Hand-over after the visit to a survey and inspection firm.

They photograph roofs, bridges and solar fields, often with people near, and want a hexacopter drone with rotor guards, blunt and soft where it can touch someone. We expect to build 30 a year.

**It carries** 0.4 kg: their mirrorless camera (103 x 36 x 63 mm, lens 58 across and 32 long, 1/4-20 UNC socket) and a thermal core (24 x 28 x 24 mm, two M2 threads 16 apart).

**Flying**
- At most 6.5 kg at take-off; full thrust at least 1.8 times the weight.
- 10 minutes of hover. Their chargers are for 22.2 V, and their charging plan allows 710 W in hover.
- If a battery fails in flight, it must still land.
- The camera turns endlessly, looks from straight down to 25° above the horizon, and stays level in a 35° bank.

**Handling**
- It travels ready to fly in a van bay 1.3 x 1.2 m and 0.55 m high.
- A guard pushed inward with 15 N must stay off the blades.
- It survives a landing that adds 115 N to its weight. With the camera level, nothing under it hangs closer than 65 mm to flat ground.
- Wet grass and dew, but no flying in rain.
- Batteries change without tools. Motor electronics come out without stripping the body.

**Safety**
- A button on the aircraft and a switch on the pilot's radio each cut all motors without help from the flight computer.
- One broken wire must not stop the rotors in flight.
- The pilot, standing behind, sees whether the motors are live.

**Money:** works cost of 6,000 euros without cameras, and 3,000 euros for all tooling.

**Us:** an assembly hall with an electronics bench and a small machine shop. Outside we have the usual suppliers for castings, mouldings, composites, sheet metal, printed parts, machining, foam, rubber, springs, circuit boards and finishing.

**Design reasoning**

**1. Loads first**

The nominal take-off mass is 5.0 kg, but my sum of the pieces comes to about 5.75 kg, so I work with that, and with 6.5 kg where strength counts.
- Hover: 5.75 x 9.81 / 6 = 9.4 N a rotor. Full thrust is 20 N.
- Landing: 6.5 x 9.81 + 115 = 179 N. On one skid that is 90 N a leg.
- Guard: 15 N inward, at a rib or between two.

**2. Six propellers in a 1.3 m bay**

Neighbouring motors stand as far apart as the motor circle's radius. I want 50 mm between blade tips and 30 mm from tip to guard. With 15 inch propellers the radius is 431 mm and the length 2 x (431 + 190.5 + 30 + 11) = 1,325 mm, which is too long. 14 inch would fit, but 13 inch already lifts enough. With them the motors sit at 380 mm and the aircraft is 1,172 x 1,070 mm. It fits unfolded, so I save six hinges and their play.

The motor is a 42 mm outrunner of 400 rpm/V on the propeller directly. It gives 0.024 N m an ampere: 0.17 N m in hover against 0.25 rated, and 0.37 at 16 A. Two 4 x 9 x 4 ball bearings carry its shaft. Its speed controller is rated at 40 A.

**3. Guards only where a hand arrives**

A closed ring needs 2π x 198 = 1,244 mm of rim. Mine follows the propeller for 60° each way and flares toward its neighbour, 565 mm in all; body and neighbours shield the rest. The rim is a 1 mm lattice between two flanges 6 mm wide, on three truss ribs. A whole guard would fill a sintering chamber mostly with air, so shell, ribs and rim are made apart and bonded. Two screws release a damaged guard.

A 5 mm foam pad lies round the rim's outside. Bare rims would stand 38 mm apart, and a flat hand fits through there to the blades, so each pad runs on 18.5 mm at both ends.

**4. Soft outside, stiff inside**

A moulded carbon shell would be hard, and its moulds would use up the tooling money. I take a star of EPP foam, 58 mm deep, routed from block, over a metal skeleton: two 0.8 mm plates of aluminium 7075, 23 mm apart, with six spars of 16 x 0.5 mm tube between them. A carbon tube with a 1 mm wall weighs about the same (47 mm² at 1.55 g/cm³ against 24 mm² at 2.8), costs more and splinters.

Each spar sits in two slit clamps at radii 72 and 186. At the outer clamp's face, 20 N x 189 mm = 3.8 N m; over 91 mm³ that is 41 MPa, against a yield near 500 and a fatigue strength near 160. Beyond that clamp the tube bends by about 0.9 mm at full thrust, and its strength has ample reserve.

**5. Legs that spread a hard landing**

The legs are 20 x 0.5 mm tube, splayed to a track of 522 mm. With the load taken at the leg's foot, the socket's mouth sees 90 N x 120 mm = 10.8 N m, or 74 MPa in the tube. Each nylon socket is screwed through the lower plate into a block between the plates, so both plates take the bending. Foam pads 58 mm across meet the ground, and foam wraps 4 mm thick cover the tubes between the joints. Wraps and guard pads are closed-cell foam, as others would soak up dew and grow heavy.

**6. A camera that stays level**

Geared servos have backlash, which shows in the picture. I use three direct-drive motors with encoders. If the whole 0.4 kg sits 10 mm off an axis, it asks 0.4 x 9.81 x 0.010 = 0.04 N m; each motor gives 0.2 continuously. Slots trim pan and roll by 5 mm each way and the camera by 6.7. A slip ring makes pan endless. Stops stand at 48° of roll each way, and at 95° down and 40° up; the controller keeps 5° away from them.

The arms are deep sections: a 30 x 12 x 1.2 mm box tube for roll, ribbed angles for pan arm and cradle. I estimate the first resonance at 35 Hz, still to be tested.

Four rubber mounts stand in compression between a hung carrier and the gimbal's plate. If they tear, the plate can't pass the carrier.

**7. Two packs and one switch**

One large pack would fail as a whole, so I fit two of 3.5 Ah, 480 g each. With 4 Ah and 550 g each it would hover about a minute longer, but the foam needs that weight. Full power takes 99 A, about 50 A a pack, behind 60 A fuses. Either pack alone can give the 32 A of hover. Once a pack drops out, the autopilot caps the current at 50 A, or a climb could blow the other's fuse and bring the aircraft down.

A transistor switch on the power board feeds all drives. It opens only when two STOP lines are both driven, so one broken wire in the stop circuit leaves the rotors turning. The safety board drives them from the button, or from the pilot's kill channel, which comes straight from the receiver. Two amber strips on the rear arms take their supply from behind the switch, so they light only when the drives are live.

GPS and compass stand on a neck, some 230 mm from the middle of the power board.

**8. Repairs through holes, not by stripping**

The 90 mm power board lifts out through a 112 mm hatch in the upper plate. Each speed controller comes down through the belly on a tray with two screws. Motor leads run in hollows of the foam arms and part at a plug behind each motor. The gimbal comes off with four screws and one plug. Leads to canopy and GPS are long enough to lift the canopy first.

**Making, at 30 a year**
- Sintered PA12: mounts, guards, canopy, GPS housing, clamps, sockets, knobs. A simple moulding tool would cost about the whole tooling allowance, and there are over a dozen shapes. Sintering also allows undercuts and nut traps. Where two sintered pieces are located on each other, one peg gets a round hole and the next a slot, because their distance scatters.
- Laser-cut aluminium: hub plates, trays, pan plate, propeller washers.
- Routed: foam frame and guard pads, and phenolic plates for gimbal and autopilot.
- Sawn tube: spars, legs, skids, and the foam wraps. Each spar's two cross holes come from one jig, so hub and motor mount line up.
- Milled from angle: pan arm, cradle. Bent: roll arm. Turned: gimbal post, pads.
- Vacuum-formed ABS: the two battery pods, on one cheap tool.
- Bought: motors, propellers, controllers, packs, autopilot, radios, GPS, slip ring, dampers, fasteners.

**Assembly**
1. Fit rivet nuts, hangers, leg blocks and sockets to the lower plate; add clamps, upper plate and nut saddles.
2. Slide in the spars, then tighten all clamps from the belly.
3. Varnish power board and safety board, with their plugs masked. Fit autopilot, safety board and radios, and lower the foam over them.
4. Put in the power board through the hatch and the controllers from below.
5. Bond motor mounts and legs, with their sleeves and cross screws while the epoxy is wet; add the foam wraps and the skids.
6. Build and balance the gimbal on the bench, then hang it.
7. Fit guards, batteries, canopy and pods, set the current cap, test the stop, and fit the propellers last.

**Check against the brief**
- Bay: met, 1,172 x 1,070 x 465 mm in 1,300 x 1,200 x 550.
- Mass: met by estimate, 5.75 of 6.5 kg; to be weighed.
- Payload: 0.4 kg, met by motor torque.
- Thrust: 120 / 56.4 = 2.1 times the weight; 1.9 at 6.5 kg. To be tested.
- Hover: 32 A x 22.2 V = 710 W, right at the limit. 80% of 155 Wh lasts 10.5 minutes. To be tested.
- Supply of 22.2 V: met.
- One dead pack: the other can carry hover, but not full thrust, which would take 99 A through its 60 A fuse; the cap at 50 A guards against that. To be tested. Late in a flight its last 0.7 Ah lasts 1.3 minutes at 32 A; from what height that suffices has to be worked out. A shorted pack would drain the good one, whose fuse also carries hover and blows first; unless the packs' protection prevents it, each needs a diode.
- Camera: endless pan, 90° down and 35° up, met in travel; for the view see the last point. Level in a 35° bank: met looking ahead or astern, by 43° of roll, and looking toward the low side, by 35° of tilt. That takes the upper stop at 35 + 5 = 40°; at 35° it would miss by 5°. Looking 25° up toward the low side would take 60°, and straight down toward the high side 125°: missed, and I must ask whether they need such views in a bank; if so, tilt needs more travel.
- Guard at 15 N: I estimate 9 mm left to the blades, and contact from about 20 N. To be tested. It fends off a hand or a slow drift, not a crash. It is open above and below; whether they need a mesh there must be asked. Between neighbouring rims the pads leave 38 - 2 x 18.5 = 1 mm; how far a hand can press their ends aside is to be tested.
- Blunt and soft: met by the foam body and by the foam on rims, legs and skids; missed at the gimbal, which is hard metal, and at the undersides of the guards, ribs and rims alike, and the landing gear's joints and caps, which are hard nylon. Beside the blades the rims have foam outside only, as just 9 mm is left under a push. Pads and wraps weigh about 145 g, and hover power has nothing in hand; the smaller packs give back 2 x 70 = 140 g. Where foam can sit on the gimbal without upsetting its balance or its travel has to be worked out; joints, caps and the guards' undersides need some too.
- Landing: to be tested. The leg tubes have ample strength: all 179 N at one skid's end, 233 mm from a socket's mouth, gives 287 MPa of about 500; nylon sockets and bonds need a drop test.
- Ground clearance: met, about 75 mm for the 65 asked, under a slack lead with the camera level. Unpowered at a roll stop, the gimbal comes down to about 45 mm.
- Dew: button sealed, boards varnished; to be tested. The motors, speed controllers and gimbal electronics stay open; wet grass can reach the gimbal, so these electronics must be coated or covered too.
- Batteries without tools: met, by four knobs and two straps.
- Electronics without stripping: met; canopy and pods lift off, while foam and hub stay together.
- Both cut-offs: missed at the button, to be tested from the radio; the watchdog's program is still to be written. The button sits on the canopy, amid rotors open above; it must move to a skid's rear end, reached from below the blades, and sit sunk in a collar that only a finger enters, as a knock on it would stop all rotors. Its nut is 25 mm across and the skid's bore 24, so its seat has to be worked out, and so has a safe way for its lead up the leg.
- One broken wire: to be tested in the stop circuit; missed in a rotor's own leads, where a break stops that rotor. Each of these wires must be doubled, with its own contacts, so that either carries the rotor; the plugs grow. Which plugs fit under the hatch and at the motor mounts has to be worked out. The wires' weight, with that of the foam still missing, must come off the packs, which have half a minute in hand: 960 x 0.5 / 10.5 = 46 g at most. Whether it stays within that must still be weighed.
- Live lights: they face astern only; 1 W a strip is to be tested in sunlight. One converter feeds both, and if it fails they go dark over live drives, so each needs its own.
- Cost: not costed; quotes are needed against 6,000 euros, and 3,000 for tooling. Sintering, aluminium instead of carbon and stock sections serve it.
- Free view: missed. Fixed legs come into the picture when the camera looks sideways, and an arm when it looks 25° up along it: the lens's axis, 160 mm high and 60 out, reaches the belly's 293 at 60 + 133 / tan 25° = 345 mm, short of the arm's end at 388. The legs must fold and be longer, and the gimbal hang lower, or the buyer must agree.

**Hands near blades, and falls from one fault**
The model that follows doesn't have four safety changes yet: the button's move, the doubled wires, a converter for each light strip, and foam on gimbal, joints, caps and the guards' undersides. All four hold up its release, and so do the packs' diodes, unless the packs' protection makes them needless.

design.py (build123d, millimetres) builds the pieces and their assembly, and ends with product, the parts list, where each made piece names the folder of its shop programs. Its other words: bodies: what moves as one, the first standing still; joins: how the copies of a body hold; joints: a tree, each at 0 in the pose drawn; stops: copies that meet at the end of a range; cables: drawn only; order: each copy with the way it comes from, and how far; show: about six seconds of the product at work; yearly: how many are made in a year; spec: the ratings, loads, sizes and flows of such a product; drives: what moves each axis; tools: tool points with their payload; balances: it walks, flies, swims or balances. Part 1 of 4:

FILE: design.py
"""Camera hexacopter: a foam star on a tube skeleton, six guarded rotors, two skids and a three-axis gimbal."""

import functools
import math

from build123d import *


# Layout. The nose is +y. Along an arm, u runs outward and v to its left.
ARM_ANGLES = (90, 150, 210, 270, 330, 30)
MOTOR_R = 380
BELLY, DECK = 293, 351
M2_CLEAR, M3_FIT, M3_CLOSE, M3_CLEAR, M4_CLEAR, NUT_FLATS, NUT_H, NUT_RING = 2.4, 3.1, 3.2, 3.4, 4.5, 5.5, 2.4, 1.6
M4_CLOSE, M4_NUT_FLATS, M4_NUT_H, M4_NUT_RING = 4.3, 7, 3.2, 1.8
INSERT_HOLE, INSERT_LENGTH, M4_INSERT_HOLE, M4_INSERT_LENGTH = 4, 4, 5, 6
CLINCH_HOLE, CLINCH_BODY, CLINCH_SHANK = 4.2, (6.3, 1.5), 0.9
LEAD_IN, SPACER_D = 0.5, 6

# Foam frame
CROTCH_R, CROTCH_ROUND, TIP_R, TIP_HALF, TIP_ROUND, EDGE_ROUND = 190, 20, 388, 28, 4, 3
SLOT_FROM, SLOT_LENGTH, SLOT_HALF, SLOT_ROUND = 320, 90, 13.5, 6
FOOT_SEAT = (60, 110)
HOLLOW, HOLLOW_TOP, HOLLOW_ROUND = ((134, 40), (176, 83), (337, 35)), 345, 11  # the left side of the hollow in each arm
COVER_T, COVER_LAP = 3, 4
BAY, BAY_ROUND = (190, 300), 35
WELL_W, WELL_Y, WELL_ROUND = 58, (-88, 100), 10
LEAD_X, LEAD_Y, LEAD_W = (69, 129), 90, 20  # way for the battery lead
FOAM_PLAY = 1
LIGHT_ARMS = ((210, 1), (330, -1))  # arm, and its side that faces astern
LIGHT, LIGHT_U, LIGHT_Z, LIGHT_DEPTH, LIGHT_RUN_OUT, LIGHT_HOLE = (96, 10), 318, 323, 3, 8, 5
LIGHT_FEED, LIGHT_BORE = -43, 14  # hole for the strip's lead
LIGHT_RECESS = LIGHT[0] + LIGHT_RUN_OUT + 2

# Skeleton
HUB_T, PLATE_FLAT, LOBE_R, LOBE_HALF, PLATE_ROUND, WINDOW_ROUND = 0.8, 165, 195, 37, 10, 5
PLATE_T, PLATE_GAP, WINDOW_LAND = 1.5, 23, 23
EDGE_BREAK = 0.2  # on both faces of the lower plate, whose outline and windows lie open to hands and leads
FLOOR = BELLY + HUB_T
SPAR_Z = FLOOR + PLATE_GAP / 2
ROOF = FLOOR + PLATE_GAP
SHELF = ROOF + HUB_T
SPAR_D, SPAR_WALL, SPAR_FROM, SPAR_TO, SPAR_BOLT = 16, 0.5, 64, 366, 354
CLAMP_U, CLAMP_PITCH, CLAMP_SIZE, CLAMP_SLIT = (72, 186), 25, (10, 33), 2
SPAR_BOLTS = (CLAMP_U[0], SPAR_BOLT)  # both holes are drilled in one jig: the inner one clocks the spar, the outer one the motor
PEG_D, PEG_PLAY, SADDLE_ROOF = 3, 0.3, 1
SLOT_TRAVEL = 0.8  # between two sintered pieces, one peg locates in a round hole and the second clocks in a slot that points at the first
CROSS_SLEEVE, CROSS_FIT, CROSS_SEAT = (4.5, 25), 4.6, 4.7  # a metal sleeve through socket and tube takes a cross screw's clamp; its hole in the tube, and in the nylon
HATCH_D, LOOM_HOLE = 112, 44  # unplugged, the power board lifts out through the hatch
SPAR_SLOT_FROM, SPAR_SLOT_TO, SPAR_SLOT_W, LEG_SLOT_TO = 82, 174, 22, 136  # a slot ends sooner where a leg stands
WINDOW_SECTORS, LOWER_WINDOW, LEG_WINDOW, UNIT_WINDOW, UPPER_WINDOW = (60, 120, 240, 300), (92, 156, 18), (92, 120, 18), (126, 156, 18), (120, 156, 4)  # from, to, half the rib between two
ESC_WINDOW, ESC_TRAY_SCREWS, ESC_TRAY_END, ESC_TRAY_VENT = (74, 144, 13), (67, 151), 6, (36, 12)  # a speed controller comes down on its tray through this window: from, to, half its width
RIVET_D, RIVET_HEAD, RIVET_BULGE, RIVET_LENGTH, RIVET_THREAD = 5, (7, 0.8), (6.4, 1), 5.5, 3.5
ESC_Z = BELLY - RIVET_HEAD[1]
HUB_HOLE_R, HUB_HOLE_D, ESC_VENT_D = 48, 20, 30
SIDE_WINDOW, SIDE_WINDOW_X, PACK_WINDOW, STRAP_SLOT, SMA_HOLE = (24, 56), 96, (30, 76), 3.5, 10

# Motor mount and guard, about the motor's axis
MOUNT_R, MOUNT_T, MOUNT_WALL, MOUNT_WRAP, MOUNT_FOOT_T, MOUNT_SINK = 33, 6, 2, 75, 2.5, 2
MOUNT_BACK, MOUNT_WEB, SOCKET_WALL, SOCKET_PLAY, NUT_BOSS = -38, 7, 3, 0.3, (10, 6)
MOUNT_SOLE = BELLY + MOUNT_SINK - MOUNT_FOOT_T
NUT_Z = MOUNT_SOLE + CROSS_SLEEVE[1]
LIMITER_D, LIMITER_FLANGE = 4.5, (6, 1)  # the motor screws clamp these metal sleeves, not the nylon
LIP_T, LIP_H = 1.6, 3  # holds the foot of the guard's shell
RIM_VENTS, AIR_VENTS, VENT_WRAP, FOOT_WRAP, RELIEF_WRAP = (-125, -70, 70, 125), (-90, 0, 90), 20, 115, 160
MOTOR_Z, FOOT_FROM = DECK + MOUNT_T, MOTOR_R + MOUNT_BACK - FOAM_PLAY
SHELL_T, SHELL_WRAP, GUARD_SCREW_ANGLE, GUARD_SCREW_Z = 2, 68, 45, 344
RIM_R, RIM_T, RIM_Z, RIM_H, RIM_WRAP, RIM_END_ROUND = 198, 1, 392, 22, 60, 8
FLANGE_W, FLANGE_END_W, FLANGE_T, RIM_POST = 6, 2, 1.3, 6  # the rim's two edges are flanges, which carry a push from rib to rib
RIM_LIE = 45  # a rim fits the sintering chamber from corner to corner
FLARE_R, FLARE_TURN = 144, 30
MESH_PITCH, MESH_BORDER, MESH_STRAND = 10, 1.5, 1
RIB_ANGLES, RIB_T, CHORD_W, BRACE_T, BRACE_W = (-RIM_WRAP, 0, RIM_WRAP), (6, 5), 3, 3, 2  # a rib is thicker at its root than at its tip
UPPER_CHORD = ((36, 346), (63, 332), (90, 329), (122, 336), (152, 351), (177, 370), (194, 390))
LOWER_CHORD = ((36, 305), (70, 294), (100, 292), (130, 303), (157, 325), (179, 354), (193, 385))
BRACES = (((39, 344), (80, 293)), ((39, 304), (84, 329)), ((84, 329), (120, 298)), ((120, 298), (158, 355)), ((122, 336), (169, 340)))
# A whole guard would fill the sintering chamber, so it is bonded up from a shell, three ribs and a rim
DOVETAIL, DOVETAIL_NECK, DOVETAIL_R, DOVETAIL_Z, RAIL_W, RAIL_R = (6, 1.5), 4, 34.5, (300, 353), 9, 37.4
TENON, BOND = (2.7, 16), 0.15
GUARD_PAD_OUT, GUARD_PAD_END = 8, (12, 18.5, 10)  # the foam's outer face, from the rim's middle; its ends: lap on the rim, reach toward the neighbour, half their width

# Rotor motor, 3510 outrunner: four M3 on a 25 circle; propeller seat with a 4 pilot and two M3 at 12
MOTOR_D, MOTOR_H, MOTOR_BASE_T, MOTOR_PCD, MOTOR_RELIEF, SHAFT_D, PROP_PITCH = 42, 25, 4, 25, 10, 4, 12
BEARING, BEARING_Z = (9, 4), (2, 15)  # 684 ball bearings
TUBE_D, STATOR_D, STATOR_Z, STATOR_TEETH, MAGNETS = 12, 35, (7.5, 17.5), 12, 14
PROP_D, PROP_HUB, PROP_HUB_T, PROP_WASHER_T = 330, 20, 4, 2
BLADE = ((8, 9, 3, 0), (18, 15, 3, 14), (32, 23, 3, 27), (55, 31, 2.6, 24), (90, 29, 2.2, 15), (125, 22, 1.7, 11), (152, 14, 1.3, 9), (PROP_D / 2, 6, 1, 8))  # radius, chord, thickness, angle
PROP_ANGLES = (-40, 10, -25, -10, -45, -45)

# Canopy. A row: y, height of the crest over the deck, three points (x, height) down the flank, half width at the hem
CANOPY_WALL, HEM = 1.1, -12
CANOPY_ROWS = (
    (-192, -5, (10, -7), (26, -9), (52, -10), 72),
    (-178, 7, (9, 4), (25, -1), (64, -6), 90),
    (-160, 23, (9, 17), (24, 8), (80, 2), 112),
    (-140, 50, (12, 39), (31, 17), (88, 9), 121),
    (-115, 73, (16, 60), (38, 34), (86, 17), 115),
    (-85, 64, (20, 58), (50, 42), (85, 23), 107),
    (-50, 60, (22, 57), (53, 45), (86, 26), 105),
    (-15, 67, (23, 62), (53, 49), (86, 28), 105),
    (25, 76, (24, 70), (54, 55), (87, 32), 105),
    (70, 79, (24, 73), (55, 58), (87, 34), 104),
    (110, 70, (25, 65), (57, 52), (91, 30), 106),
    (140, 52, (25, 49), (57, 38), (95, 20), 120),
    (160, 30, (25, 28), (55, 21), (90, 8), 113),
    (174, 8, (25, 7), (52, 3), (80, -4), 98),
    (182, -6, (22, -7), (46, -8), (68, -10), 84),
)
NECK_ROWS = ((344, -84, -184, 30), (362, -82, -166, 28), (380, -80, -152, 26), (398, -82, -142, 23), (414, -91, -145, 18), (427, -112, -153, 14), (435, -124, -163, 13), (441, -128, -172, 15))  # z, front, back, half width
NECK_CAP, NECK_PAD, NECK_HOLE, NECK_Y, NECK_SCREW_PITCH = 7, 2.5, 7, -145, 18
GILLS = (((-133, 415), (-118, 395), (-133, 376)), ((-134, 410), (-123, 395), (-135, 380)), ((-135, 405), (-128, 395), (-136, 385)))
GILL_W, GILL_WALL, GILL_PATCH = 1.8, 3.2, ((-140, 371), (-112, 419))  # the wall is thicker round the gills
PORT_X, PORT_Y, PORT_Z, PORT_D = 92, -108, 365, 2  # a port in each rear flank
BUTTON_Y, BUTTON_Z, BUTTON_SEAT, BUTTON_PAD, BUTTON_BOSS, BUTTON_BOSS_ROUND = -48, 412, 28, 9, 36, 3
BUTTON_D, BUTTON_BEZEL, BUTTON_CAP, BUTTON_DEPTH, BUTTON_NUT = 22, 25, (14, 3), 30, (25, 3)  # a 22 mm panel switch, M22 x 1
EAR_W, EAR_T, EAR_FROM = 16, 2, 94
PUCK, PUCK_Y, PUCK_Z, PUCK_WALL = (80, 146), -181, 452, 1.2
PUCK_DEPTH, PUCK_CROWN, PUCK_SEAT = 11, 13, 31
PUCK_SCREWS = ((-20, -16), (20, -16), (0, -46))
LID_BOSS, LID_SPIGOT, LID_PILOT, BASE_BOSS, LID_SCREW_CLEAR, LID_SCREW_WAY, LID_SCREW_SEAT = 5.6, 1, 1.7, 8.8, 2.8, 5, 3

# Battery pods and their knobs
POD_X, POD_Y, POD_WALL, POD_FLANGE, POD_FLANGE_ROUND = 143, 6, 0.9, (76, 244), 36
POD_HALF = (
    (14, 26.5, (14, 25), (26, 18.5), (33, 8), 38),
    (42, 25, (14, 23.5), (26, 17.5), (33, 7.5), 38),
    (68, 21.5, (14, 20), (26, 14.5), (32, 6), 37),
    (86, 14, (13, 12.5), (23, 8), (29, 1), 35),
    (100, -5, (11, -6), (19, -8), (25, -10), 29),
)
POD_ROWS = tuple((-row[0], *row[1:]) for row in POD_HALF[::-1]) + POD_HALF
KNOB_PITCH, KNOB_D, KNOB_H, KNOB_ROUND = 216, 20, 15, 2
KNOB_WALL, STUD_LENGTH, INSERT_BORE = 1.6, 16, 9
KNOB_WASHER, POD_HOLE = (9, 3.8, 1.2), 11  # a rubber washer in the pod's hole, squeezed by a quarter, locks the knob
PILLAR_D, PILLAR_TOE, TOE_W, TOE_T = 10, 8, 5, 2
PILLAR_H = DECK - EAR_T - SHELF
KNOBS = [(side * POD_X, POD_Y + end * KNOB_PITCH / 2) for side in (-1, 1) for end in (-1, 1)]

# Landing gear
PAD_D, PAD_LENGTH, PAD_END_D, PAD_TAPER, PAD_ROUND, PAD_STRETCH = 58, 135, 45, 16, 4, 2
SKID_D, SKID_WALL, SKID_LENGTH = 25, 0.5, 546
LEG_ROOT, LEG_FOOT = Vector(144, 55, BELLY), Vector(261, 126, PAD_D / 2)
LEG_D, LEG_WALL, LEG_TOP, LEG_BOLT, SLEEVE_D, SLEEVE_LENGTH = 20, 0.5, 8, 24, 25, 36
LEG_FLANGE, LEG_FLANGE_T, LEG_FLANGE_ROUND, LEG_SCREWS = (28, 40), 5, 5, (18, 32)
BLOCK_W, BLOCK_WALL, BLOCK_FOOT, BLOCK_BEVEL, PEG_HOLE = 24, 2.5, 4.5, 1.5, 5
TEE_D, TEE_LENGTH, TEE_SHOULDER, TEE_SPIGOT, GLUE_PLAY = 35, 24, 23, 30, 0.3
PIN_D, PIN_HOLE, PIN_LENGTH = 3, 3.2, 32  # set in the same epoxy as the tee
CAP_D, CAP_H, CAP_PLUG, CAP_WALL = 33, 11, 12, 1.4
WRAP_T, WRAP_GAP, SKID_WRAP = 4, 1, 218  # foam on legs and skids; on a skid it ends short of the tees' leaning necks
LEG_RUN = LEG_FOOT - LEG_ROOT
LEG_LENGTH = round(LEG_RUN.length - LEG_TOP - TEE_SHOULDER, 1)
LEG_LEAN = math.degrees(math.acos(-LEG_RUN.Z / LEG_RUN.length))
LEG_RAKE = math.degrees(math.asin(LEG_RUN.Y / LEG_RUN.length))
CORNERS = ((-1, -1), (-1, 1), (1, -1), (1, 1))

# Gimbal: direct-drive motors with four M3 on a 28 circle on both faces
PAN_POSE, ROLL_POSE, TILT_POSE = -26, -11, -12
ROLL_RANGE, TILT_RANGE = (-48, 48), (-95, 40)  # from level to the stops, which the controller keeps 5 away from; pan is endless
STOP_R, STOP_LENGTH = 27, 27  # a stop pin stands beside the roll motor and beside the tilt motor
ROLL_SLEEVE_D = 8  # the roll stop is the stouter, for it catches the roll arm when the camera is taken off
GIMBAL_MOTOR_D, GIMBAL_MOTOR_H, GIMBAL_BASE_T, GIMBAL_PCD, GIMBAL_BORE = 46, 24, 6, 28, 13
SLIP_RING, SLIP_COLLAR, SLIP_STUB, SLIP_PLAY = (12.5, 26), (16, 1.5), 5, 0.2
DAMPER_D, DAMPER_H, DAMPER_R, GIMBAL_PLATE_T = 10, 12, 32, 3
HANGER_H, HANGER_PITCH, CARRIER_W = 25, 80, 9
CARRIER_TOP = BELLY - HANGER_H
GIMBAL_TOP = CARRIER_TOP + DAMPER_H
SHEET_T, CORNER_ROUND = 3, 4
POST_D, POST_FLANGE, POST_FLANGE_T, POST_FOOT, POST_PCD, POST_BORE, POST_PLUG, POST_EYE, POST_TAP = 20, 36, 3, 188, 15, 18, 11, 9, 8
POST_AFT, TRIM = 33, 5  # the post stands so far behind the pan axis that the gimbal's weight hangs under it; slots trim pan and roll this much each way
POST_TOP = GIMBAL_TOP - GIMBAL_MOTOR_H - SHEET_T
POST_LENGTH = POST_TOP - POST_FOOT
GROMMET_HOLE, GROMMET_WALL, GROMMET_LIP = 12, 1.25, 0.8
TIE_Z, TIE_X, TIE_W, TIE_T, TIE_EYE = 212, -16, 2.5, 1, 6.6
ROLL_Z, ROLL_BACK, TILT_Y, TILT_OUT = 138, -30, 57, -75
ROLL_FACE, TILT_FACE = ROLL_BACK + GIMBAL_MOTOR_H, TILT_OUT + GIMBAL_MOTOR_H
# The three arms are deep enough to keep the camera's first resonance at 35 Hz, above the stabiliser's loops.
RIB_W, POCKET_ROUND = 1.6, 2.5  # of pan arm and cradle
PAN_ARM_X, PAN_ARM_NOSE, PAN_ARM_FOOT, PAN_ARM_ROUND, PAN_TOP_T, PAN_BACK_T = (-19, 26), 15, 15.5, 9, 9, 11.5
PAN_WEB, PAN_SHOULDER, PAN_WINDOW, POST_SLOT = 2.5, 8, (12, 26), 2.9
ARM_TUBE, ARM_WALL, ARM_BEND, ARM_END, ARM_NOSE = (12, 30), 1.2, 36, 26, 8  # the roll arm: depth and height, wall, bend, and how far it runs past roll axis and tilt stop; its nose stands proud of the tilt motor
HEAD_WAY, NUT_WAY = 6.5, 10  # in its far walls
ROLL_STOP_R = (ARM_TUBE[1] + ROLL_SLEEVE_D) / 2 / math.cos(math.radians(ROLL_RANGE[1]))
TRAY_Z, TRAY_END, TRAY_HALF, TRAY_DEPTH, CAMERA_SLOT = -26.5, 86, 14, (11.5, 5), (20, 6.6)  # the tray is deepest at its root
UPRIGHT_T, UPRIGHT_HALF, UPRIGHT_RECESS, EAR_TOP, EAR_WIDE = 8.5, 14.5, 19, 30, 5
CRADLE_FLOOR, TRAY_SHOULDER, TRAY_KNEE, CAMERA_PAD = 1.2, -25, -9, 14
CAMERA, CAMERA_X, CAMERA_Y, LENS_X, LENS_D, LENS_LENGTH = (103, 36, 63), 36, -8, 46.5, 58, 32
CAMERA_SCREW = 9.5
THERMAL, THERMAL_X, THERMAL_PITCH = (24, 28, 24), -28, 16
BACK_PLATE = ((14, 25), (36, 25), (36, -37), (-23, -37), (-23, -25))  # about the roll axis
BACK_SCREWS, BACK_SPACER = ((10, -2), (19, 18)), 18
CONTROLLER, CONTROLLER_AT, CONTROLLER_SCREWS = (56, 20, 9), (6, -26), ((-18, -32), (30, -32))
DRIVER, DRIVER_FROM = (15, 28, 20), TILT_OUT - 3
DRIVER_Z = -(ARM_TUBE[1] + DRIVER[0]) / 2
GIMBAL_RADIO, GIMBAL_RADIO_AT, SYNC = (18, 28, 8), (21, -16), (22, 26, 16)

# Electrics
BATTERY, BATTERY_X, BATTERY_Y, MAT_T, STRAP_W, STRAP_T = (43, 139, 38), 137, 2, 2, 20, 1.2
POWER_BOARD_D, POWER_BOARD_HOLES, BOARD_T, BOARD_SPACER = 90, (64, 38), 1.6, 5
POWER_BOARD_TOP = FLOOR + BOARD_SPACER + BOARD_T
XT30, XT30_R, XT60, XT60_X, PH_H = (5, 10, 20), 32, (8, 16, 22), 11, 8  # every plug stands upright under the hatch
XT30_PINS, XT60_PINS = (5, 1.8), (7.2, 4.5)  # pitch and hole
XT30_PLUS = (1, -1, -1) * 2  # the side on which each has its plus pin, and its fuse under the board
POWER_PLUGS = {"gimbal": (6, 0, 36, 0), "video": (4, 23, 7, 90), "safety": (7, 0, -36, 180), "left light": (2, -23, -8, 90), "right light": (2, 23, -8, 90)}  # pins, x, y, angle
ESC, ESC_R, ESC_PLUG, ESC_PLUG_V = (48, 24, 10), 100, (14, 14, 5.5), -4
PILOT, PILOT_Y, PILOT_PLATE, PILOT_DAMPERS = (44, 70, 15), 86, (70, 76), (58, 60)
PILOT_Z = SHELF + DAMPER_H + PLATE_T
BALL_NECK, BALL_HEAD, BALL_WALL = 5, (6.4, 1.2), 0.8
SAFETY_BOARD, SAFETY_Y, SAFETY_HOLES, STANDOFF_H = (70, 60), -86, (60, 50), 10
SAFETY_TOP = SHELF + STANDOFF_H + BOARD_T
SAFETY_PLUGS = {**{f"rotor {k + 1}": (2, x, 22, 0) for k, x in enumerate((-4, -12, -20, 4, 20, 12))},
                "autopilot": (10, -4, -23, 0), "power": (7, 28, 10, 90), "button": (5, 28, -8, 90), "meter": (2, -28, 10, 90), "receiver": (4, 17, -23, 0)}
SUPPLY_ARCH = 9.6  # radius of the slack over each XT30 plug
MODULE, MODULE_X = (20, 36, 14), 72
FUSE, FUSE_X, FUSE_Y = (13, 42, 8), 78, 54
BATTERY_PLUG, BATTERY_PLUG_Y, BATTERY_LOOP, PACK_TOP = (16, 24, 8), 34, 13, SHELF + MAT_T + BATTERY[2]
BELLY_PLUG, BELLY_PLUG_Y, BELLY_PLUG_Z = (10, 8), 53, (BELLY - 14, FLOOR + 9)
MOTOR_PLUG, MOTOR_PLUG_Z = (5.5, 14, 21), 331
RADIO, RADIO_X, RADIO_Y = (22, 36, 10), 58, -78
METER, METER_ARM, METER_AT, METER_WINDOW = (30, 20, 10), 210, (107, 24), (24, 14)
VIDEO, VIDEO_ARM, VIDEO_AT, AERIAL_D, AERIAL_GAP, AERIAL_DROP = (30, 20, 9), 330, (107, -24), 34, 3.5, 52
GPS, GPS_Y = (28, 28, 9), 5

UP = (Align.CENTER, Align.CENTER, Align.MIN)
DOWN = (Align.CENTER, Align.CENTER, Align.MAX)


def polar(radius, angle):
    return Vector(radius, 0).rotate(Axis.Z, angle)


def star(half_arm):
    """The corners of an outline that repeats on every arm, from those on an arm's left side, outermost first."""
    whole = [(u, -v) for u, v in reversed(half_arm)] + list(half_arm)
    corners = [Vector(*p).rotate(Axis.Z, angle) for angle in sorted(ARM_ANGLES) for p in whole]
    return [p for p, before in zip(corners, corners[-1:] + corners) if (p - before).length > 0.01]


def rounded(corners, radius):
    with BuildSketch() as shape:
        Polygon(*corners, align=None)
        fillet(shape.vertices(), radius)
    return shape.sketch


def sector(inner, outer, wrap):
    """A band between two radii that reaches wrap degrees to each side of +x."""
    with BuildSketch() as band:
        Circle(outer)
        Circle(inner, mode=Mode.SUBTRACT)
        Polygon((0, 0), *[polar(2 * outer, angle) for angle in (-wrap, -wrap / 2, 0, wrap / 2, wrap)], align=None, mode=Mode.INTERSECT)
    return band.sketch


def flank(side):
    """The middle of a light strip on an arm's side face: x runs outward, z out of the foam."""
    root, tip = polar(CROTCH_R, 30), Vector(TIP_R, TIP_HALF)
    along = (tip - root).normalized()
    at = root + along * ((LIGHT_U - root.X) / along.X)
    return Plane((at.X, side * at.Y, LIGHT_Z), (along.X, side * along.Y, 0), (-along.Y, side * along.X, 0))


# ---------------------------------------------------------------- frame and skeleton


def frame_outline():
    with BuildSketch() as outline:
        Polygon(*star([(TIP_R, TIP_HALF), tuple(polar(CROTCH_R, 30))[:2]]), align=None)
        fillet(outline.vertices().filter_by(lambda v: Vector(v).length < CROTCH_R + 1), CROTCH_ROUND)
        fillet(outline.vertices().filter_by(lambda v: Vector(v).length > TIP_R), TIP_ROUND)
    return outline.sketch


def plate_outline(play=0):
    flat, half = PLATE_FLAT + play, LOBE_HALF + play
    neck = (flat - half * math.sin(math.radians(30))) / math.cos(math.radians(30))
    return rounded(star([(LOBE_R + play, half), (neck, half)]), PLATE_ROUND + play)


def hollow_outline(lap=0):
    with BuildSketch() as outline:
        Polygon(*[(u, -v) for u, v in HOLLOW], *HOLLOW[::-1], align=None)
        fillet(outline.vertices(), HOLLOW_ROUND)
        if lap:
            offset(amount=lap)
    return outline.sketch


def make_frame():
    """EPP bead foam. The skeleton lies in it from below; bay and battery wells open upward."""
    outline, hub, hollow, rebate = frame_outline(), plate_outline(FOAM_PLAY), hollow_outline(), hollow_outline(COVER_LAP)
    with BuildPart() as frame:
        with BuildSketch(Plane.XY.offset(BELLY)):
            add(outline)
        extrude(amount=DECK - BELLY)
        fillet(frame.edges().group_by(Axis.Z)[0] + frame.edges().group_by(Axis.Z)[-1], EDGE_ROUND)
        with BuildSketch(Plane.XY.offset(BELLY)):
            add(hub)
        extrude(amount=SHELF - BELLY, mode=Mode.SUBTRACT)
        for shape, depth in ((hollow, HOLLOW_TOP - BELLY), (rebate, COVER_T)):
            with BuildSketch(Plane.XY.offset(BELLY)):
                with PolarLocations(0, len(ARM_ANGLES), ARM_ANGLES[0]):
                    add(shape)
            extrude(amount=depth, mode=Mode.SUBTRACT)
        # Each tip is a fork round the motor mount's socket, and is let in for the mount's foot.
        with BuildSketch(Plane.XY.offset(BELLY)):
            with PolarLocations(SLOT_FROM + SLOT_LENGTH / 2, len(ARM_ANGLES), ARM_ANGLES[0]):
                RectangleRounded(SLOT_LENGTH, 2 * SLOT_HALF, SLOT_ROUND)
        extrude(amount=DECK - BELLY, mode=Mode.SUBTRACT)
        with BuildSketch(Plane.XY.offset(BELLY)):
            with PolarLocations(FOOT_FROM + FOOT_SEAT[0] / 2, len(ARM_ANGLES), ARM_ANGLES[0]):
                Rectangle(*FOOT_SEAT)
        extrude(amount=MOUNT_SINK, mode=Mode.SUBTRACT)
        with BuildSketch(Plane.XY.offset(SHELF)):
            RectangleRounded(*BAY, BAY_ROUND)
            with Locations(*[(side * BATTERY_X, sum(WELL_Y) / 2) for side in (-1, 1)]):
                RectangleRounded(WELL_W, WELL_Y[1] - WELL_Y[0], WELL_ROUND)
            with Locations(*KNOBS):
                Circle(PILLAR_D / 2 + FOAM_PLAY)
        extrude(amount=DECK - SHELF, mode=Mode.SUBTRACT)
        with BuildSketch(Plane.XY.offset(SHELF)):
            with Locations(*[(side * sum(LEAD_X) / 2, LEAD_Y) for side in (-1, 1)]):
                SlotCenterToCenter(LEAD_X[1] - LEAD_X[0], LEAD_W)
        extrude(amount=HOLLOW_TOP - SHELF, mode=Mode.SUBTRACT)
        with BuildSketch(Plane.XY.offset(DECK)):
            with Locations(*[(math.copysign((EAR_FROM + POD_X) / 2, x), y) for x, y in KNOBS]):
                SlotCenterToCenter(POD_X - EAR_FROM, EAR_W + FOAM_PLAY)
        extrude(amount=-EAR_T, mode=Mode.SUBTRACT)
        for angle, side in LIGHT_ARMS:
            with Locations(Rot(0, 0, angle) * flank(side).location):
                with Locations(Pos(-LIGHT_RUN_OUT / 2, 0, LIGHT_RUN_OUT - LIGHT_DEPTH) * Rot(90, 0, 0)):
                    add(light_recess(), mode=Mode.SUBTRACT)
                with Locations((LIGHT_FEED, 0, 0)):
                    Cylinder(LIGHT_HOLE / 2, LIGHT_BORE, align=DOWN, mode=Mode.SUBTRACT)
    return frame.part


def light_recess():
    with BuildPart() as recess:
        with BuildSketch():
            SlotCenterToCenter(LIGHT_RECESS, 2 * LIGHT_RUN_OUT)
        extrude(amount=LIGHT[1] / 2 + FOAM_PLAY, both=True)
    return recess.part


def make_arm_cover():
    """Closes an arm's hollow from below"""
    outline, hub = hollow_outline(COVER_LAP - 0.3), plate_outline(FOAM_PLAY)
    with BuildPart() as cover:
        with BuildSketch():
            add(outline)
            add(hub, rotation=ARM_ANGLES[0], mode=Mode.SUBTRACT)
        extrude(amount=COVER_T)
    return cover.part


def clamp_screws():
    return [Vector(u, side * CLAMP_PITCH / 2).rotate(Axis.Z, angle) for angle in ARM_ANGLES for u in CLAMP_U for side in (-1, 1)]


def clamp_pegs():
    return [Vector(0, side * CLAMP_PITCH / 4) for side in (-1, 1)]


def pillar_seat(x, y):
    """A pillar's place on the upper plate; its toe points at the middle."""
    return Pos(x, y, SHELF) * Rot(0, 0, math.degrees(math.atan2(-y, -x)))


def grid(pitches, x=0, y=0):
    return [Vector(x + i * pitches[0] / 2, y + j * pitches[1] / 2) for i, j in CORNERS]


def circle_of(pcd, start=45):
    return [polar(pcd / 2, start + 90 * k) for k in range(4)]


def hanger_holes():
    return grid((HANGER_PITCH, 2 * DAMPER_R))


def leg_root(side, end):
    """A leg socket's seat under the lower plate; the leg leans toward its x."""
    return Pos(side * LEG_ROOT.X, end * LEG_ROOT.Y, BELLY) * Rot(0, 0, math.degrees(math.atan2(end * LEG_RUN.Y, side * LEG_RUN.X)))


def over_legs(points):
    """Those points of all four leg sockets, in plan."""
    return [(leg_root(*corner) * Pos(p)).position - Vector(0, 0, BELLY) for corner in CORNERS for p in points]


def leg_screws():
    return over_legs(grid(LEG_SCREWS))


def block_pegs():
    return [Vector(side * LEG_SCREWS[0] / 2, 0) for side in (-1, 1)]


def hub_plate(slots_to):
    """What both hub plates share: outline, clamp holes and a slot along each spar, out to its radius."""
    outline = plate_outline()
    with BuildSketch() as plate:
        add(outline)
        with Locations(*clamp_screws()):
            Circle(M3_CLEAR / 2, mode=Mode.SUBTRACT)
        with PolarLocations(SPAR_BOLTS[0], len(ARM_ANGLES), ARM_ANGLES[0]):
            Circle(M3_CLOSE / 2, mode=Mode.SUBTRACT)
        with Locations(*[(Vector(u, 0) + peg).rotate(Axis.Z, angle) for angle in ARM_ANGLES for u in CLAMP_U for peg in clamp_pegs()]):
            Circle((PEG_D + PEG_PLAY) / 2, mode=Mode.SUBTRACT)
        for angle, slot_to in zip(ARM_ANGLES, slots_to):
            with Locations(polar((SPAR_SLOT_FROM + slot_to) / 2, angle)):
                SlotOverall(slot_to - SPAR_SLOT_FROM, SPAR_SLOT_W, rotation=angle, mode=Mode.SUBTRACT)
    return plate.sketch


def plate_windows(inner, outer, rib, sectors):
    """Lightening windows that flank the middle of those sectors, clear of the spars. sectors: angle and side."""
    reach = [s * math.tan(math.radians(30)) - WINDOW_LAND for s in (inner, outer)]
    shapes = {side: rounded([(inner, side * rib), (outer, side * rib), (outer, side * reach[1]), (inner, side * reach[0])][::side], WINDOW_ROUND) for side in (-1, 1)}
    with BuildSketch() as windows:
        for angle, side in sectors:
            add(shapes[side], rotation=angle)
    return windows.sketch


def make_lower_plate():
    blank, units = hub_plate((SPAR_SLOT_TO, LEG_SLOT_TO, LEG_SLOT_TO) * 2), ((VIDEO_ARM - 30, 1), (METER_ARM + 30, -1))
    windows = [plate_windows(*LOWER_WINDOW, [(angle, side) for angle in WINDOW_SECTORS for side in (-1, 1) if (angle, side) not in units]), plate_windows(*UNIT_WINDOW, units),
               plate_windows(*LEG_WINDOW, [(angle, side) for angle in (0, 180) for side in (-1, 1)])]
    with BuildPart() as plate:
        with BuildSketch():
            add(blank)
            add(windows, mode=Mode.SUBTRACT)
            Circle(LOOM_HOLE / 2, mode=Mode.SUBTRACT)
            with PolarLocations(sum(ESC_WINDOW[:2]) / 2, len(ARM_ANGLES)):
                RectangleRounded(ESC_WINDOW[1] - ESC_WINDOW[0], 2 * ESC_WINDOW[2], CORNER_ROUND, mode=Mode.SUBTRACT)
            for radius in ESC_TRAY_SCREWS:
                with PolarLocations(radius, len(ARM_ANGLES)):
                    Circle(RIVET_D / 2, mode=Mode.SUBTRACT)
            with PolarLocations(HUB_HOLE_R, len(ARM_ANGLES)):
                Circle(HUB_HOLE_D / 2, mode=Mode.SUBTRACT)
            with Locations(*leg_screws(), *grid(POWER_BOARD_HOLES), *hanger_holes()):
                Circle(M3_CLEAR / 2, mode=Mode.SUBTRACT)
            with Locations((0, BELLY_PLUG_Y)):
                Rectangle(BELLY_PLUG[0] + PEG_PLAY, BELLY_PLUG[1] + PEG_PLAY, mode=Mode.SUBTRACT)
            with Locations(Vector(VIDEO_AT).rotate(Axis.Z, VIDEO_ARM)):
                Circle(SMA_HOLE / 2, mode=Mode.SUBTRACT)
            with Locations(Rot(0, 0, METER_ARM) * Pos(METER_AT)):
                RectangleRounded(*METER_WINDOW, 2, mode=Mode.SUBTRACT)
        extrude(amount=HUB_T)
    return plate.part


def make_upper_plate():
    blank, windows = hub_plate([SPAR_SLOT_TO] * len(ARM_ANGLES)), plate_windows(*UPPER_WINDOW, [(angle, side) for angle in WINDOW_SECTORS for side in (-1, 1)])
    with BuildPart() as plate:
        with BuildSketch():
            add(blank)
            add(windows, mode=Mode.SUBTRACT)
            Circle(HATCH_D / 2, mode=Mode.SUBTRACT)
            with Locations(*[polar(ESC_R - 4, angle) for angle in WINDOW_SECTORS[:2]]):
                Circle(ESC_VENT_D / 2, mode=Mode.SUBTRACT)
            with Locations(*over_legs(block_pegs())):
                Circle(PEG_HOLE / 2, mode=Mode.SUBTRACT)
            with Locations(*[(side * SIDE_WINDOW_X, 0) for side in (-1, 1)]):
                RectangleRounded(*SIDE_WINDOW, WINDOW_ROUND, mode=Mode.SUBTRACT)
            with Locations(*[(side * BATTERY_X, 0) for side in (-1, 1)]):
                RectangleRounded(*PACK_WINDOW, 2 * WINDOW_ROUND, mode=Mode.SUBTRACT)
            with Locations(*[(side * BATTERY_X + edge * (BATTERY[0] + STRAP_T) / 2, 0) for side, edge in CORNERS]):
                SlotOverall(STRAP_W + 5, STRAP_SLOT, rotation=90, mode=Mode.SUBTRACT)
            with Locations(*grid(PILOT_DAMPERS, y=PILOT_Y)):
                Circle(BALL_NECK / 2, mode=Mode.SUBTRACT)
            with Locations(*grid(SAFETY_HOLES, y=SAFETY_Y)):
                Circle(M3_CLEAR / 2, mode=Mode.SUBTRACT)
            with Locations(*KNOBS):
                Circle(M4_CLEAR / 2, mode=Mode.SUBTRACT)
            with Locations(*[(pillar_seat(*at) * Pos(PILLAR_TOE, 0, -SHELF)).position for at in KNOBS]):
                Circle((PEG_D + PEG_PLAY) / 2, mode=Mode.SUBTRACT)
        extrude(amount=HUB_T)
    return plate.part


def tube(d, wall, length, holes):
    """A tube along z from 0; a cross hole, along y: its z and its size."""
    with BuildPart() as part:
        with BuildSketch():
            Circle(d / 2)
            Circle(d / 2 - wall, mode=Mode.SUBTRACT)
        extrude(amount=length)
        for z, size in holes:
            with Locations((0, 0, z)):
                Cylinder(size / 2, 2 * d, rotation=(90, 0, 0), mode=Mode.SUBTRACT)
    return part.part


def spar_holes():
    return [(u - SPAR_FROM, size) for u, size in zip(SPAR_BOLTS, (M3_FIT, CROSS_FIT))]


def make_spar():
    return tube(SPAR_D, SPAR_WALL, SPAR_TO - SPAR_FROM, spar_holes())


def make_spar_clamp():
    """A slit collar, pegged into both hub plates, that the through screws squeeze onto a spar: its bore is reamed to the spar's size, and its slit stays open. At a spar's inner end a cross screw passes its middle"""
    bore = SPAR_D / 2
    with BuildPart() as clamp:
        with BuildSketch():
            RectangleRounded(*CLAMP_SIZE, 4)
            with GridLocations(0, CLAMP_PITCH / 2, 1, 3):
                Circle(M3_CLEAR / 2, mode=Mode.SUBTRACT)
        extrude(amount=PLATE_GAP / 2, both=True)
        with Locations(*clamp_pegs()):
            Cylinder(PEG_D / 2, PLATE_GAP + 2 * (HUB_T + NUT_H))
        chamfer(clamp.edges().group_by(Axis.Z)[0] + clamp.edges().group_by(Axis.Z)[-1], LEAD_IN)
        Cylinder(bore, CLAMP_SIZE[0], rotation=(0, 90, 0), mode=Mode.SUBTRACT)
        chamfer(clamp.edges().filter_by(GeomType.CIRCLE).filter_by(lambda e: abs(e.radius - bore) < 0.01), LEAD_IN)
        Box(*CLAMP_SIZE, CLAMP_SLIT, align=(Align.CENTER, Align.MIN, Align.CENTER), mode=Mode.SUBTRACT)
    return clamp.part


def make_nut_saddle():
    """Cages a clamp's lock nuts on the upper plate, so that its screws are worked from the belly alone"""
    locating, clocking = clamp_pegs()
    with BuildPart() as saddle:
        with BuildSketch():
            SlotCenterToCenter(CLAMP_PITCH, CLAMP_SIZE[0], rotation=90)
            with GridLocations(0, CLAMP_PITCH / 2, 1, 3):
                Circle((NUT_FLATS - 0.1) / 2, mode=Mode.SUBTRACT)
            with Locations(locating):
                Circle((PEG_D + PEG_PLAY) / 2, mode=Mode.SUBTRACT)
            with Locations(clocking):
                SlotCenterToCenter(SLOT_TRAVEL, PEG_D + PEG_PLAY, rotation=90, mode=Mode.SUBTRACT)
        extrude(amount=NUT_H + SADDLE_ROOF)
        with BuildSketch():
            with GridLocations(0, CLAMP_PITCH / 2, 1, 3):
                RegularPolygon(NUT_FLATS / 2, 6, major_radius=False)
        extrude(amount=NUT_H + 0.1, mode=Mode.SUBTRACT)
    return saddle.part


def make_pillar():
    """Has a brass insert at each end; the peg under its toe keeps it from turning with the knob"""
    with BuildPart() as pillar:
        Cylinder(PILLAR_D / 2, PILLAR_H, align=UP)
        with BuildSketch():
            with Locations((PILLAR_TOE / 2, 0)):
                SlotCenterToCenter(PILLAR_TOE, TOE_W)
        extrude(amount=TOE_T)
        with Locations((PILLAR_TOE, 0, 0)):
            Cylinder(PEG_D / 2, TOE_T, align=DOWN)
        chamfer(pillar.edges().group_by(Axis.Z)[0] + pillar.edges().group_by(Axis.Z)[-1], LEAD_IN)
        Cylinder(M4_INSERT_HOLE / 2, PILLAR_H, align=UP, mode=Mode.SUBTRACT)
    return pillar.part


def make_autopilot_plate():
    with BuildPart() as plate:
        with BuildSketch():
            RectangleRounded(*PILOT_PLATE, 6)
            RectangleRounded(PILOT[0] - 16, PILOT[1] - 24, WINDOW_ROUND, mode=Mode.SUBTRACT)
            with Locations(*grid(PILOT_DAMPERS)):
                Circle(BALL_NECK / 2, mode=Mode.SUBTRACT)
        extrude(amount=PLATE_T)
    return plate.part


def make_speed_controller_tray():
    """Hangs under its window in the belly on two screws; the speed controller is taped on it, over the vent. x runs out from the hub's middle"""
    (inner, outer), near, far, half = ESC_TRAY_SCREWS, ESC_R - ESC[0] / 2, ESC_R + ESC[0] / 2, ESC[1] / 2
    side = [(inner - ESC_TRAY_END, ESC_TRAY_END), (near, half), (far, half), (outer + ESC_TRAY_END, ESC_TRAY_END)]
    outline = rounded([(x, -y) for x, y in side] + side[::-1], CORNER_ROUND)
    with BuildPart() as tray:
        with BuildSketch():
            add(outline)
            with Locations((ESC_R, 0)):
                SlotOverall(*ESC_TRAY_VENT, mode=Mode.SUBTRACT)
            with Locations((inner, 0), (outer, 0)):
                Circle(M3_CLEAR / 2, mode=Mode.SUBTRACT)
        extrude(amount=HUB_T)
    return tray.part


def make_power_board():
    with BuildPart() as board:
        with BuildSketch():
            Circle(POWER_BOARD_D / 2)
            with Locations(*grid(POWER_BOARD_HOLES)):
                Circle(M3_CLOSE / 2, mode=Mode.SUBTRACT)
            with GridLocations(2 * XT60_X, XT60_PINS[0], 2, 2):
                Circle(XT60_PINS[1] / 2, mode=Mode.SUBTRACT)
            with PolarLocations(XT30_R, len(ARM_ANGLES)):
                with GridLocations(0, XT30_PINS[0], 1, 2):
                    Circle(XT30_PINS[1] / 2, mode=Mode.SUBTRACT)
        extrude(amount=BOARD_T)
    return board.part


def make_safety_board():
    with BuildPart() as board:
        with BuildSketch():
            RectangleRounded(*SAFETY_BOARD, 3)
            with Locations(*grid(SAFETY_HOLES)):
                Circle(M3_CLOSE / 2, mode=Mode.SUBTRACT)
        extrude(amount=BOARD_T)
    return board.part


# ---------------------------------------------------------------- rotors


def make_motor_base():
    with BuildPart() as base:
        with BuildSketch():
            Circle(MOTOR_D / 2 - 1)
            with Locations(*[polar(MOTOR_D / 2, angle) for angle in AIR_VENTS]):
                Circle(6, mode=Mode.SUBTRACT)  # cooling air
            with Locations(*circle_of(MOTOR_PCD)):
                Circle(1.5, mode=Mode.SUBTRACT)
        extrude(amount=MOTOR_BASE_T)
        with Locations((-MOTOR_D / 2, 0, 0.5)):
            Box(6, 8, 4.5, align=UP)  # sleeve of the three leads
        Cylinder(TUBE_D / 2, BEARING_Z[1] + BEARING[1], align=UP)
        Cylinder(BEARING[0] / 2 - 0.7, MOTOR_H, align=UP, mode=Mode.SUBTRACT)
        Cylinder(BEARING[0] / 2, BEARING_Z[0] + BEARING[1], align=UP, mode=Mode.SUBTRACT)
        with Locations((0, 0, BEARING_Z[1])):
            Cylinder(BEARING[0] / 2, BEARING[1], align=UP, mode=Mode.SUBTRACT)
    return base.part


def wound_stator(d, bore, low, high):
    """Twelve teeth with their shoes and coils."""
    with BuildPart() as stator:
        with BuildSketch(Plane.XY.offset(low)):
            Circle(d / 2)
            Circle(d / 2 - 1.5, mode=Mode.SUBTRACT)
            with PolarLocations(d / 2, STATOR_TEETH, 180 / STATOR_TEETH):
                Rectangle(5, 1.6, mode=Mode.SUBTRACT)
            Circle(d / 2 - 7)
            Circle(bore / 2, mode=Mode.SUBTRACT)
        extrude(amount=high - low)
        with Locations((0, 0, (low + high) / 2)):
            with PolarLocations(d / 2 - 4.3, STATOR_TEETH):
                Box(6.4, 4.6, high - low + 2.4)
    return stator.part


def make_motor_stator():
    return wound_stator(STATOR_D, TUBE_D, *STATOR_Z)


def ring(outside, bore, height):
    with BuildPart() as part:
        Cylinder(outside / 2, height, align=UP)
        Cylinder(bore / 2, height, align=UP, mode=Mode.SUBTRACT)
    return part.part


def make_motor_bearing():
    return ring(BEARING[0], SHAFT_D + 0.04, BEARING[1])


def make_motor_bell():
    """Bell, magnets and shaft, with the circlip that leaves the shaft 0.1 of end play."""
    r, skirt, roof, shaft = MOTOR_D / 2, MOTOR_BASE_T + 1.5, BEARING_Z[1] + BEARING[1], SHAFT_D / 2
    with BuildPart() as bell:
        with BuildSketch(Plane.XZ):
            Polygon((0, 0.4), (shaft, 0.4), (shaft, 1.3), (3.5, 1.3), (3.5, BEARING_Z[0] - 0.1), (shaft, BEARING_Z[0] - 0.1), (shaft, roof), (2.8, roof), (2.8, roof + 0.6),
                    (r - 1.2, roof + 0.6), (r - 1.2, skirt), (r, skirt), (r, roof + 1), (r - 3, MOTOR_H - 2), (PROP_HUB / 2, MOTOR_H - 0.5), (PROP_HUB / 2, MOTOR_H),
                    (shaft, MOTOR_H), (shaft, MOTOR_H + PROP_HUB_T + PROP_WASHER_T), (0, MOTOR_H + PROP_HUB_T + PROP_WASHER_T), align=None)
        revolve(axis=Axis.Z)
        with Locations((0, 0, sum(STATOR_Z) / 2)):
            with PolarLocations(r - 2, MAGNETS):
                Box(2.2, 6, STATOR_Z[1] - STATOR_Z[0] + 1)
        with BuildSketch(Plane.XY.offset(roof + 0.3)):
            with PolarLocations(r - 7, 6, 30):
                SlotOverall(10, 5, rotation=90)
            with GridLocations(PROP_PITCH, 0, 2, 1):
                Circle(1.5)
        extrude(amount=MOTOR_H, mode=Mode.SUBTRACT)
    return bell.part


def propeller(hand):
    """13 x 6 inch, two blades. hand 1 lifts when it turns anticlockwise from above."""
    with BuildPart() as blade:
        for radius, chord, thick, angle in flowing(BLADE, 15):
            with BuildSketch(Plane.YZ.offset(radius)):
                lead, back, belly, tail = [Vector(hand * x * chord, y * thick).rotate(Axis.Z, hand * angle) + Vector(0, PROP_HUB_T / 2) for x, y in ((0.4, -0.2), (0, 0.6), (0, -0.4), (-0.6, -0.2))]
                aft = Vector(-hand, 0).rotate(Axis.Z, hand * angle)
                with BuildLine():
                    for crest in (back, belly):
                        TangentArc(crest, lead, tangent=-aft)
                        TangentArc(crest, tail, tangent=aft)
                make_face()
        loft()
    with BuildPart() as prop:
        with PolarLocations(0, 2):
            add(blade.part)
        Cylinder(PROP_HUB / 2, PROP_HUB_T, align=UP)
        with BuildSketch():
            Circle(SHAFT_D / 2 + 0.02)
            with GridLocations(PROP_PITCH, 0, 2, 1):
                Circle(M3_CLOSE / 2)
        extrude(amount=PROP_HUB_T, mode=Mode.SUBTRACT)
    return prop.part


def make_propeller_washer():
    with BuildPart() as washer:
        with BuildSketch():
            Circle(PROP_HUB / 2)
            Circle(SHAFT_D / 2 + 0.15, mode=Mode.SUBTRACT)
            with GridLocations(PROP_PITCH, 0, 2, 1):
                Circle(M3_CLEAR / 2, mode=Mode.SUBTRACT)
        extrude(amount=PROP_WASHER_T)
    return washer.part

def make_motor_mount():
    """Caps an arm's tip: the motor stands on it, the spar is bonded into its socket, the guard wraps its wall and stands behind its lip."""
    foot, socket_end, bolt, lip_r = BELLY + MOUNT_SINK, SPAR_TO - MOTOR_R, SPAR_BOLT - MOTOR_R, MOUNT_R + SHELL_T + SOCKET_PLAY
    sill, lip = sector(MOUNT_R - 1, lip_r + LIP_T, SHELL_WRAP), sector(lip_r, lip_r + LIP_T, SHELL_WRAP)
    wall, foot_ring = sector(MOUNT_R - MOUNT_WALL, MOUNT_R, MOUNT_WRAP), sector(MOUNT_R - 7, MOUNT_R, FOOT_WRAP)
    relief = sector(MOTOR_D / 2 - 1, MOUNT_R - 4, RELIEF_WRAP)  # lightens the cap from below
    window, rim_vent, air_vent = sector(MOUNT_R - 4, MOUNT_R + 1, SHELL_WRAP - 12), sector(MOTOR_D / 2 + 2, MOUNT_R - 4, VENT_WRAP), sector(8, MOTOR_D / 2 - 3, VENT_WRAP)
    with BuildPart() as mount:
        with Locations((0, 0, DECK)):
            Cylinder(MOUNT_R, MOUNT_T, align=UP)
        with Locations((MOUNT_BACK, 0, DECK)):
            Box(MOUNT_R, 2 * SLOT_HALF - 2, MOUNT_T, align=(Align.MIN, Align.CENTER, Align.MIN))  # the tongue that the leads arch over
        fillet(mount.edges().group_by(Axis.Z)[-1], 2)
        with BuildSketch(Plane.XY.offset(DECK)):
            add(relief)
        extrude(amount=MOUNT_T - MOUNT_WALL, mode=Mode.SUBTRACT)
        with BuildSketch(Plane.XY.offset(foot)):
            Circle(MOUNT_R)
            with Locations((socket_end + 2, 0)):
                Rectangle(2 * MOUNT_R, 2 * MOUNT_R, align=(Align.MIN, Align.CENTER), mode=Mode.SUBTRACT)  # open for the driver
            add(foot_ring)
            with Locations((MOUNT_BACK, 0)):
                Rectangle(20, 2 * SLOT_HALF - 2, align=(Align.MIN, Align.CENTER))
        extrude(amount=-MOUNT_FOOT_T)
        with BuildSketch(Plane.XY.offset(foot)):
            add(wall)
            with Locations(*[polar(MOUNT_R, side * (SHELL_WRAP + 3.5)) for side in (-1, 1)]):
                Circle(1.5)  # beads that locate the guard
            with Locations((MOUNT_BACK, 0)):
                Rectangle(2, 2 * SLOT_HALF - 2, align=(Align.MIN, Align.CENTER))
                Rectangle(socket_end - MOUNT_BACK + 2, MOUNT_WEB, align=(Align.MIN, Align.CENTER))
        extrude(amount=DECK - foot)
        for shape, height in ((sill, -MOUNT_FOOT_T), (lip, LIP_H)):
            with BuildSketch(Plane.XY.offset(foot)):
                add(shape)
            extrude(amount=height)
        with BuildSketch(Plane.YZ.offset(MOUNT_BACK)):
            with Locations((0, SPAR_Z)):
                Circle(SPAR_D / 2 + SOCKET_WALL)
        extrude(amount=socket_end - MOUNT_BACK + 2)
        with Locations((bolt, 0, SPAR_Z)):
            Cylinder(NUT_BOSS[0] / 2, NUT_Z + NUT_BOSS[1] - SPAR_Z, align=UP)
        with Locations(Plane.YZ.offset(MOUNT_BACK).location * Pos(0, SPAR_Z)):
            Cylinder((SPAR_D + SOCKET_PLAY) / 2, socket_end - MOUNT_BACK, align=UP, mode=Mode.SUBTRACT)
            Cone(SPAR_D / 2 + 1, SPAR_D / 2, 1, align=UP, mode=Mode.SUBTRACT)
        with Locations((bolt, 0, MOUNT_SOLE)):
            Cylinder(CROSS_SEAT / 2, CROSS_SLEEVE[1], align=UP, mode=Mode.SUBTRACT)
            Cylinder(M3_CLOSE / 2, 40, align=UP, mode=Mode.SUBTRACT)
        # The lock nut is a push fit between its flats, and comes to rest on the screw's axis in the hexagonal end of its trap.
        with BuildSketch(Plane.XY.offset(NUT_Z)):
            with Locations((bolt, 0)):
                RegularPolygon(NUT_FLATS / 2, 6, major_radius=False, rotation=90)
                Rectangle(NUT_FLATS, NUT_BOSS[0], align=(Align.CENTER, Align.MIN))
        extrude(amount=NUT_H + NUT_RING + SOCKET_PLAY, mode=Mode.SUBTRACT)
        for side in (-1, 1):
            with Locations(guard_screw(side, MOUNT_R - 1)):
                Cylinder(4.5, INSERT_LENGTH + 1, align=DOWN)
            with Locations(guard_screw(side, MOUNT_R + 1)):
                Cylinder(INSERT_HOLE / 2, INSERT_LENGTH + 4, align=DOWN, mode=Mode.SUBTRACT)
        with BuildSketch(Plane.XY.offset(DECK)):
            Circle(MOTOR_RELIEF / 2)
            with Locations(*circle_of(MOTOR_PCD)):
                Circle(LIMITER_D / 2)
            for angle in RIM_VENTS:
                add(rim_vent, rotation=angle)
            for angle in AIR_VENTS:
                add(air_vent, rotation=angle)
        extrude(amount=MOUNT_T, mode=Mode.SUBTRACT)
        with BuildSketch(Plane.XY.offset(DECK)):
            with Locations(*circle_of(MOTOR_PCD)):
                Circle((LIMITER_FLANGE[0] + SOCKET_PLAY) / 2)
        extrude(amount=LIMITER_FLANGE[1], mode=Mode.SUBTRACT)
        with BuildSketch(Plane.XY.offset(foot + 5)):
            add(window)
        extrude(amount=GUARD_SCREW_Z - foot - 11, mode=Mode.SUBTRACT)
        with Locations((bolt + 1, 0, NUT_Z + NUT_BOSS[1] + 2)):
            Box(16, 12, DECK - NUT_Z - NUT_BOSS[1] - 5, align=UP, mode=Mode.SUBTRACT)
    return mount.part


def guard_screw(side, radius):
    """A guard screw's place at that radius from the motor's axis, z pointing outward."""
    return Rot(0, 0, side * GUARD_SCREW_ANGLE) * Pos(radius, 0, GUARD_SCREW_Z) * Rot(0, 90, 0)


def rim_place(run):
    """The rim at that distance from the middle rib: x along it, y up, z through it."""
    round_part = math.radians(RIM_WRAP) * RIM_R
    if run <= round_part:
        out = math.degrees(run / RIM_R)
        at = polar(RIM_R, out)
    else:
        out = RIM_WRAP - math.degrees((run - round_part) / FLARE_R)
        at = polar(RIM_R + FLARE_R, RIM_WRAP) - polar(FLARE_R, out)
    return Plane(at, polar(1, out + 90), polar(1, out)).location


def rim_outline(offsets, end_offsets, inset=0):
    """Half a rim in plan, between two offsets from its middle line, which change along the flare."""
    round_part, flare = math.radians(RIM_WRAP) * RIM_R, math.radians(FLARE_TURN) * FLARE_R - inset
    stations = ((0, 0), (round_part / 2, 0), (round_part, 0), (round_part + flare / 2, 0.5), (round_part + flare, 1))
    inner, outer = [[(rim_place(run) * Pos(0, 0, near + (far - near) * part)).position for run, part in stations] for near, far in zip(offsets, end_offsets)]
    with BuildSketch() as outline:
        with BuildLine():
            for points in (inner, outer):
                ThreePointArc(*points[:3])
                ThreePointArc(*points[2:])
            for end in (0, -1):
                Line(inner[end], outer[end])
        make_face()
    return outline.sketch


def rim_band(width, end_width, inset=0):
    """Half a rim as a solid band with a round end; its width changes along the flare."""
    outline = rim_outline((-width / 2, width / 2), (-end_width / 2, end_width / 2), inset)
    with BuildPart() as band:
        with BuildSketch():
            add(outline)
        extrude(amount=RIM_H / 2 - inset, both=True)
        fillet(band.edges().filter_by(GeomType.LINE).filter_by(lambda e: abs(e.length - end_width) < 0.01 and e.center().Y > RIM_R), RIM_END_ROUND - inset)
    return band.part


def mesh_column():
    """The openings of one pitch of the diamond lattice: two diamonds, and half a pitch on one diamond between two halves."""
    high = (RIM_H - 2 * MESH_BORDER) / 2
    shrink = 1 - MESH_STRAND * math.hypot(MESH_PITCH, high) / (MESH_PITCH * high)
    columns = []
    for heights in ((-high / 2, high / 2), (-high, 0, high)):
        with BuildPart() as column:
            with BuildSketch():
                with Locations(*[(0, z) for z in heights]):
                    Polygon(*[(x * shrink * MESH_PITCH / 2, z * shrink * high / 2) for x, z in ((1, 0), (0, 1), (-1, 0), (0, -1))], align=None)
                Rectangle(MESH_PITCH, 2 * high, mode=Mode.INTERSECT)
            extrude(amount=2 * RIM_T, both=True)
        columns.append(column.part)
    return columns


@functools.cache
def make_guard_rim():
    """One unbroken band: a diamond lattice between two flanges, and a post with a mortise for each rib."""
    columns, length = mesh_column(), math.radians(RIM_WRAP) * RIM_R + math.radians(FLARE_TURN) * FLARE_R
    runs = [MESH_PITCH / 2 * (k + 1) for k in range(int(length / (MESH_PITCH / 2)) - 1)]
    with BuildPart() as half:
        add(rim_band(FLANGE_W, FLANGE_END_W))
        add(rim_band(2 * FLANGE_W, 2 * FLANGE_W, FLANGE_T), mode=Mode.SUBTRACT)
        with BuildPart():
            add(rim_band(RIM_T, RIM_T, FLANGE_T / 2))
            add([columns[k % 2].moved(rim_place(run)) for k, run in enumerate(runs)], mode=Mode.SUBTRACT)
        mirror(about=Plane.XZ)
    with BuildPart() as rim:
        add(half.part, rotation=(0, 0, RIM_LIE))
        with PolarLocations(RIM_R, len(RIB_ANGLES), RIM_LIE + RIB_ANGLES[0], 3 * RIM_WRAP):
            Box(FLANGE_W, RIM_POST, RIM_H - FLANGE_T)
            Box(2 * FLANGE_W, TENON[0] + 2 * BOND, TENON[1] + 2 * BOND, mode=Mode.SUBTRACT)
    return rim.part


@functools.cache
def make_guard_pad():
    """Foam round a rim's outside, lowered over it from above. Its thick ends hold the rim's, and stop just short of the neighbours'."""
    half, end_half, (lap, reach, thick) = FLANGE_W / 2 + BOND, FLANGE_END_W / 2 + BOND, GUARD_PAD_END
    strip, slot = rim_outline((0, GUARD_PAD_OUT), (0, GUARD_PAD_OUT)), rim_outline((-half, half), (-end_half, end_half), -BOND)
    end = rim_place(math.radians(RIM_WRAP) * RIM_R + math.radians(FLARE_TURN) * FLARE_R)
    block = [tuple((end * Pos(x, 0, z)).position)[:2] for x, z in ((-lap, -thick), (-lap, thick), (reach, thick), (reach, -thick))]
    with BuildPart() as pad:
        with BuildSketch():
            add(strip)
            Polygon(*block, align=None)
            add(slot, mode=Mode.SUBTRACT)
        extrude(amount=RIM_H / 2, both=True)
        mirror(about=Plane.XZ)
    return pad.part


def dovetail(play=0):
    """A rib's root in plan."""
    (wide, deep), neck = DOVETAIL, DOVETAIL_NECK / 2 + play
    half = [(DOVETAIL_R, wide / 2 + play), (DOVETAIL_R + deep, neck), (RAIL_R + deep, neck)]
    with BuildSketch() as root:
        Polygon(*[(x, -y) for x, y in half], *half[::-1], align=None)
    return root.sketch
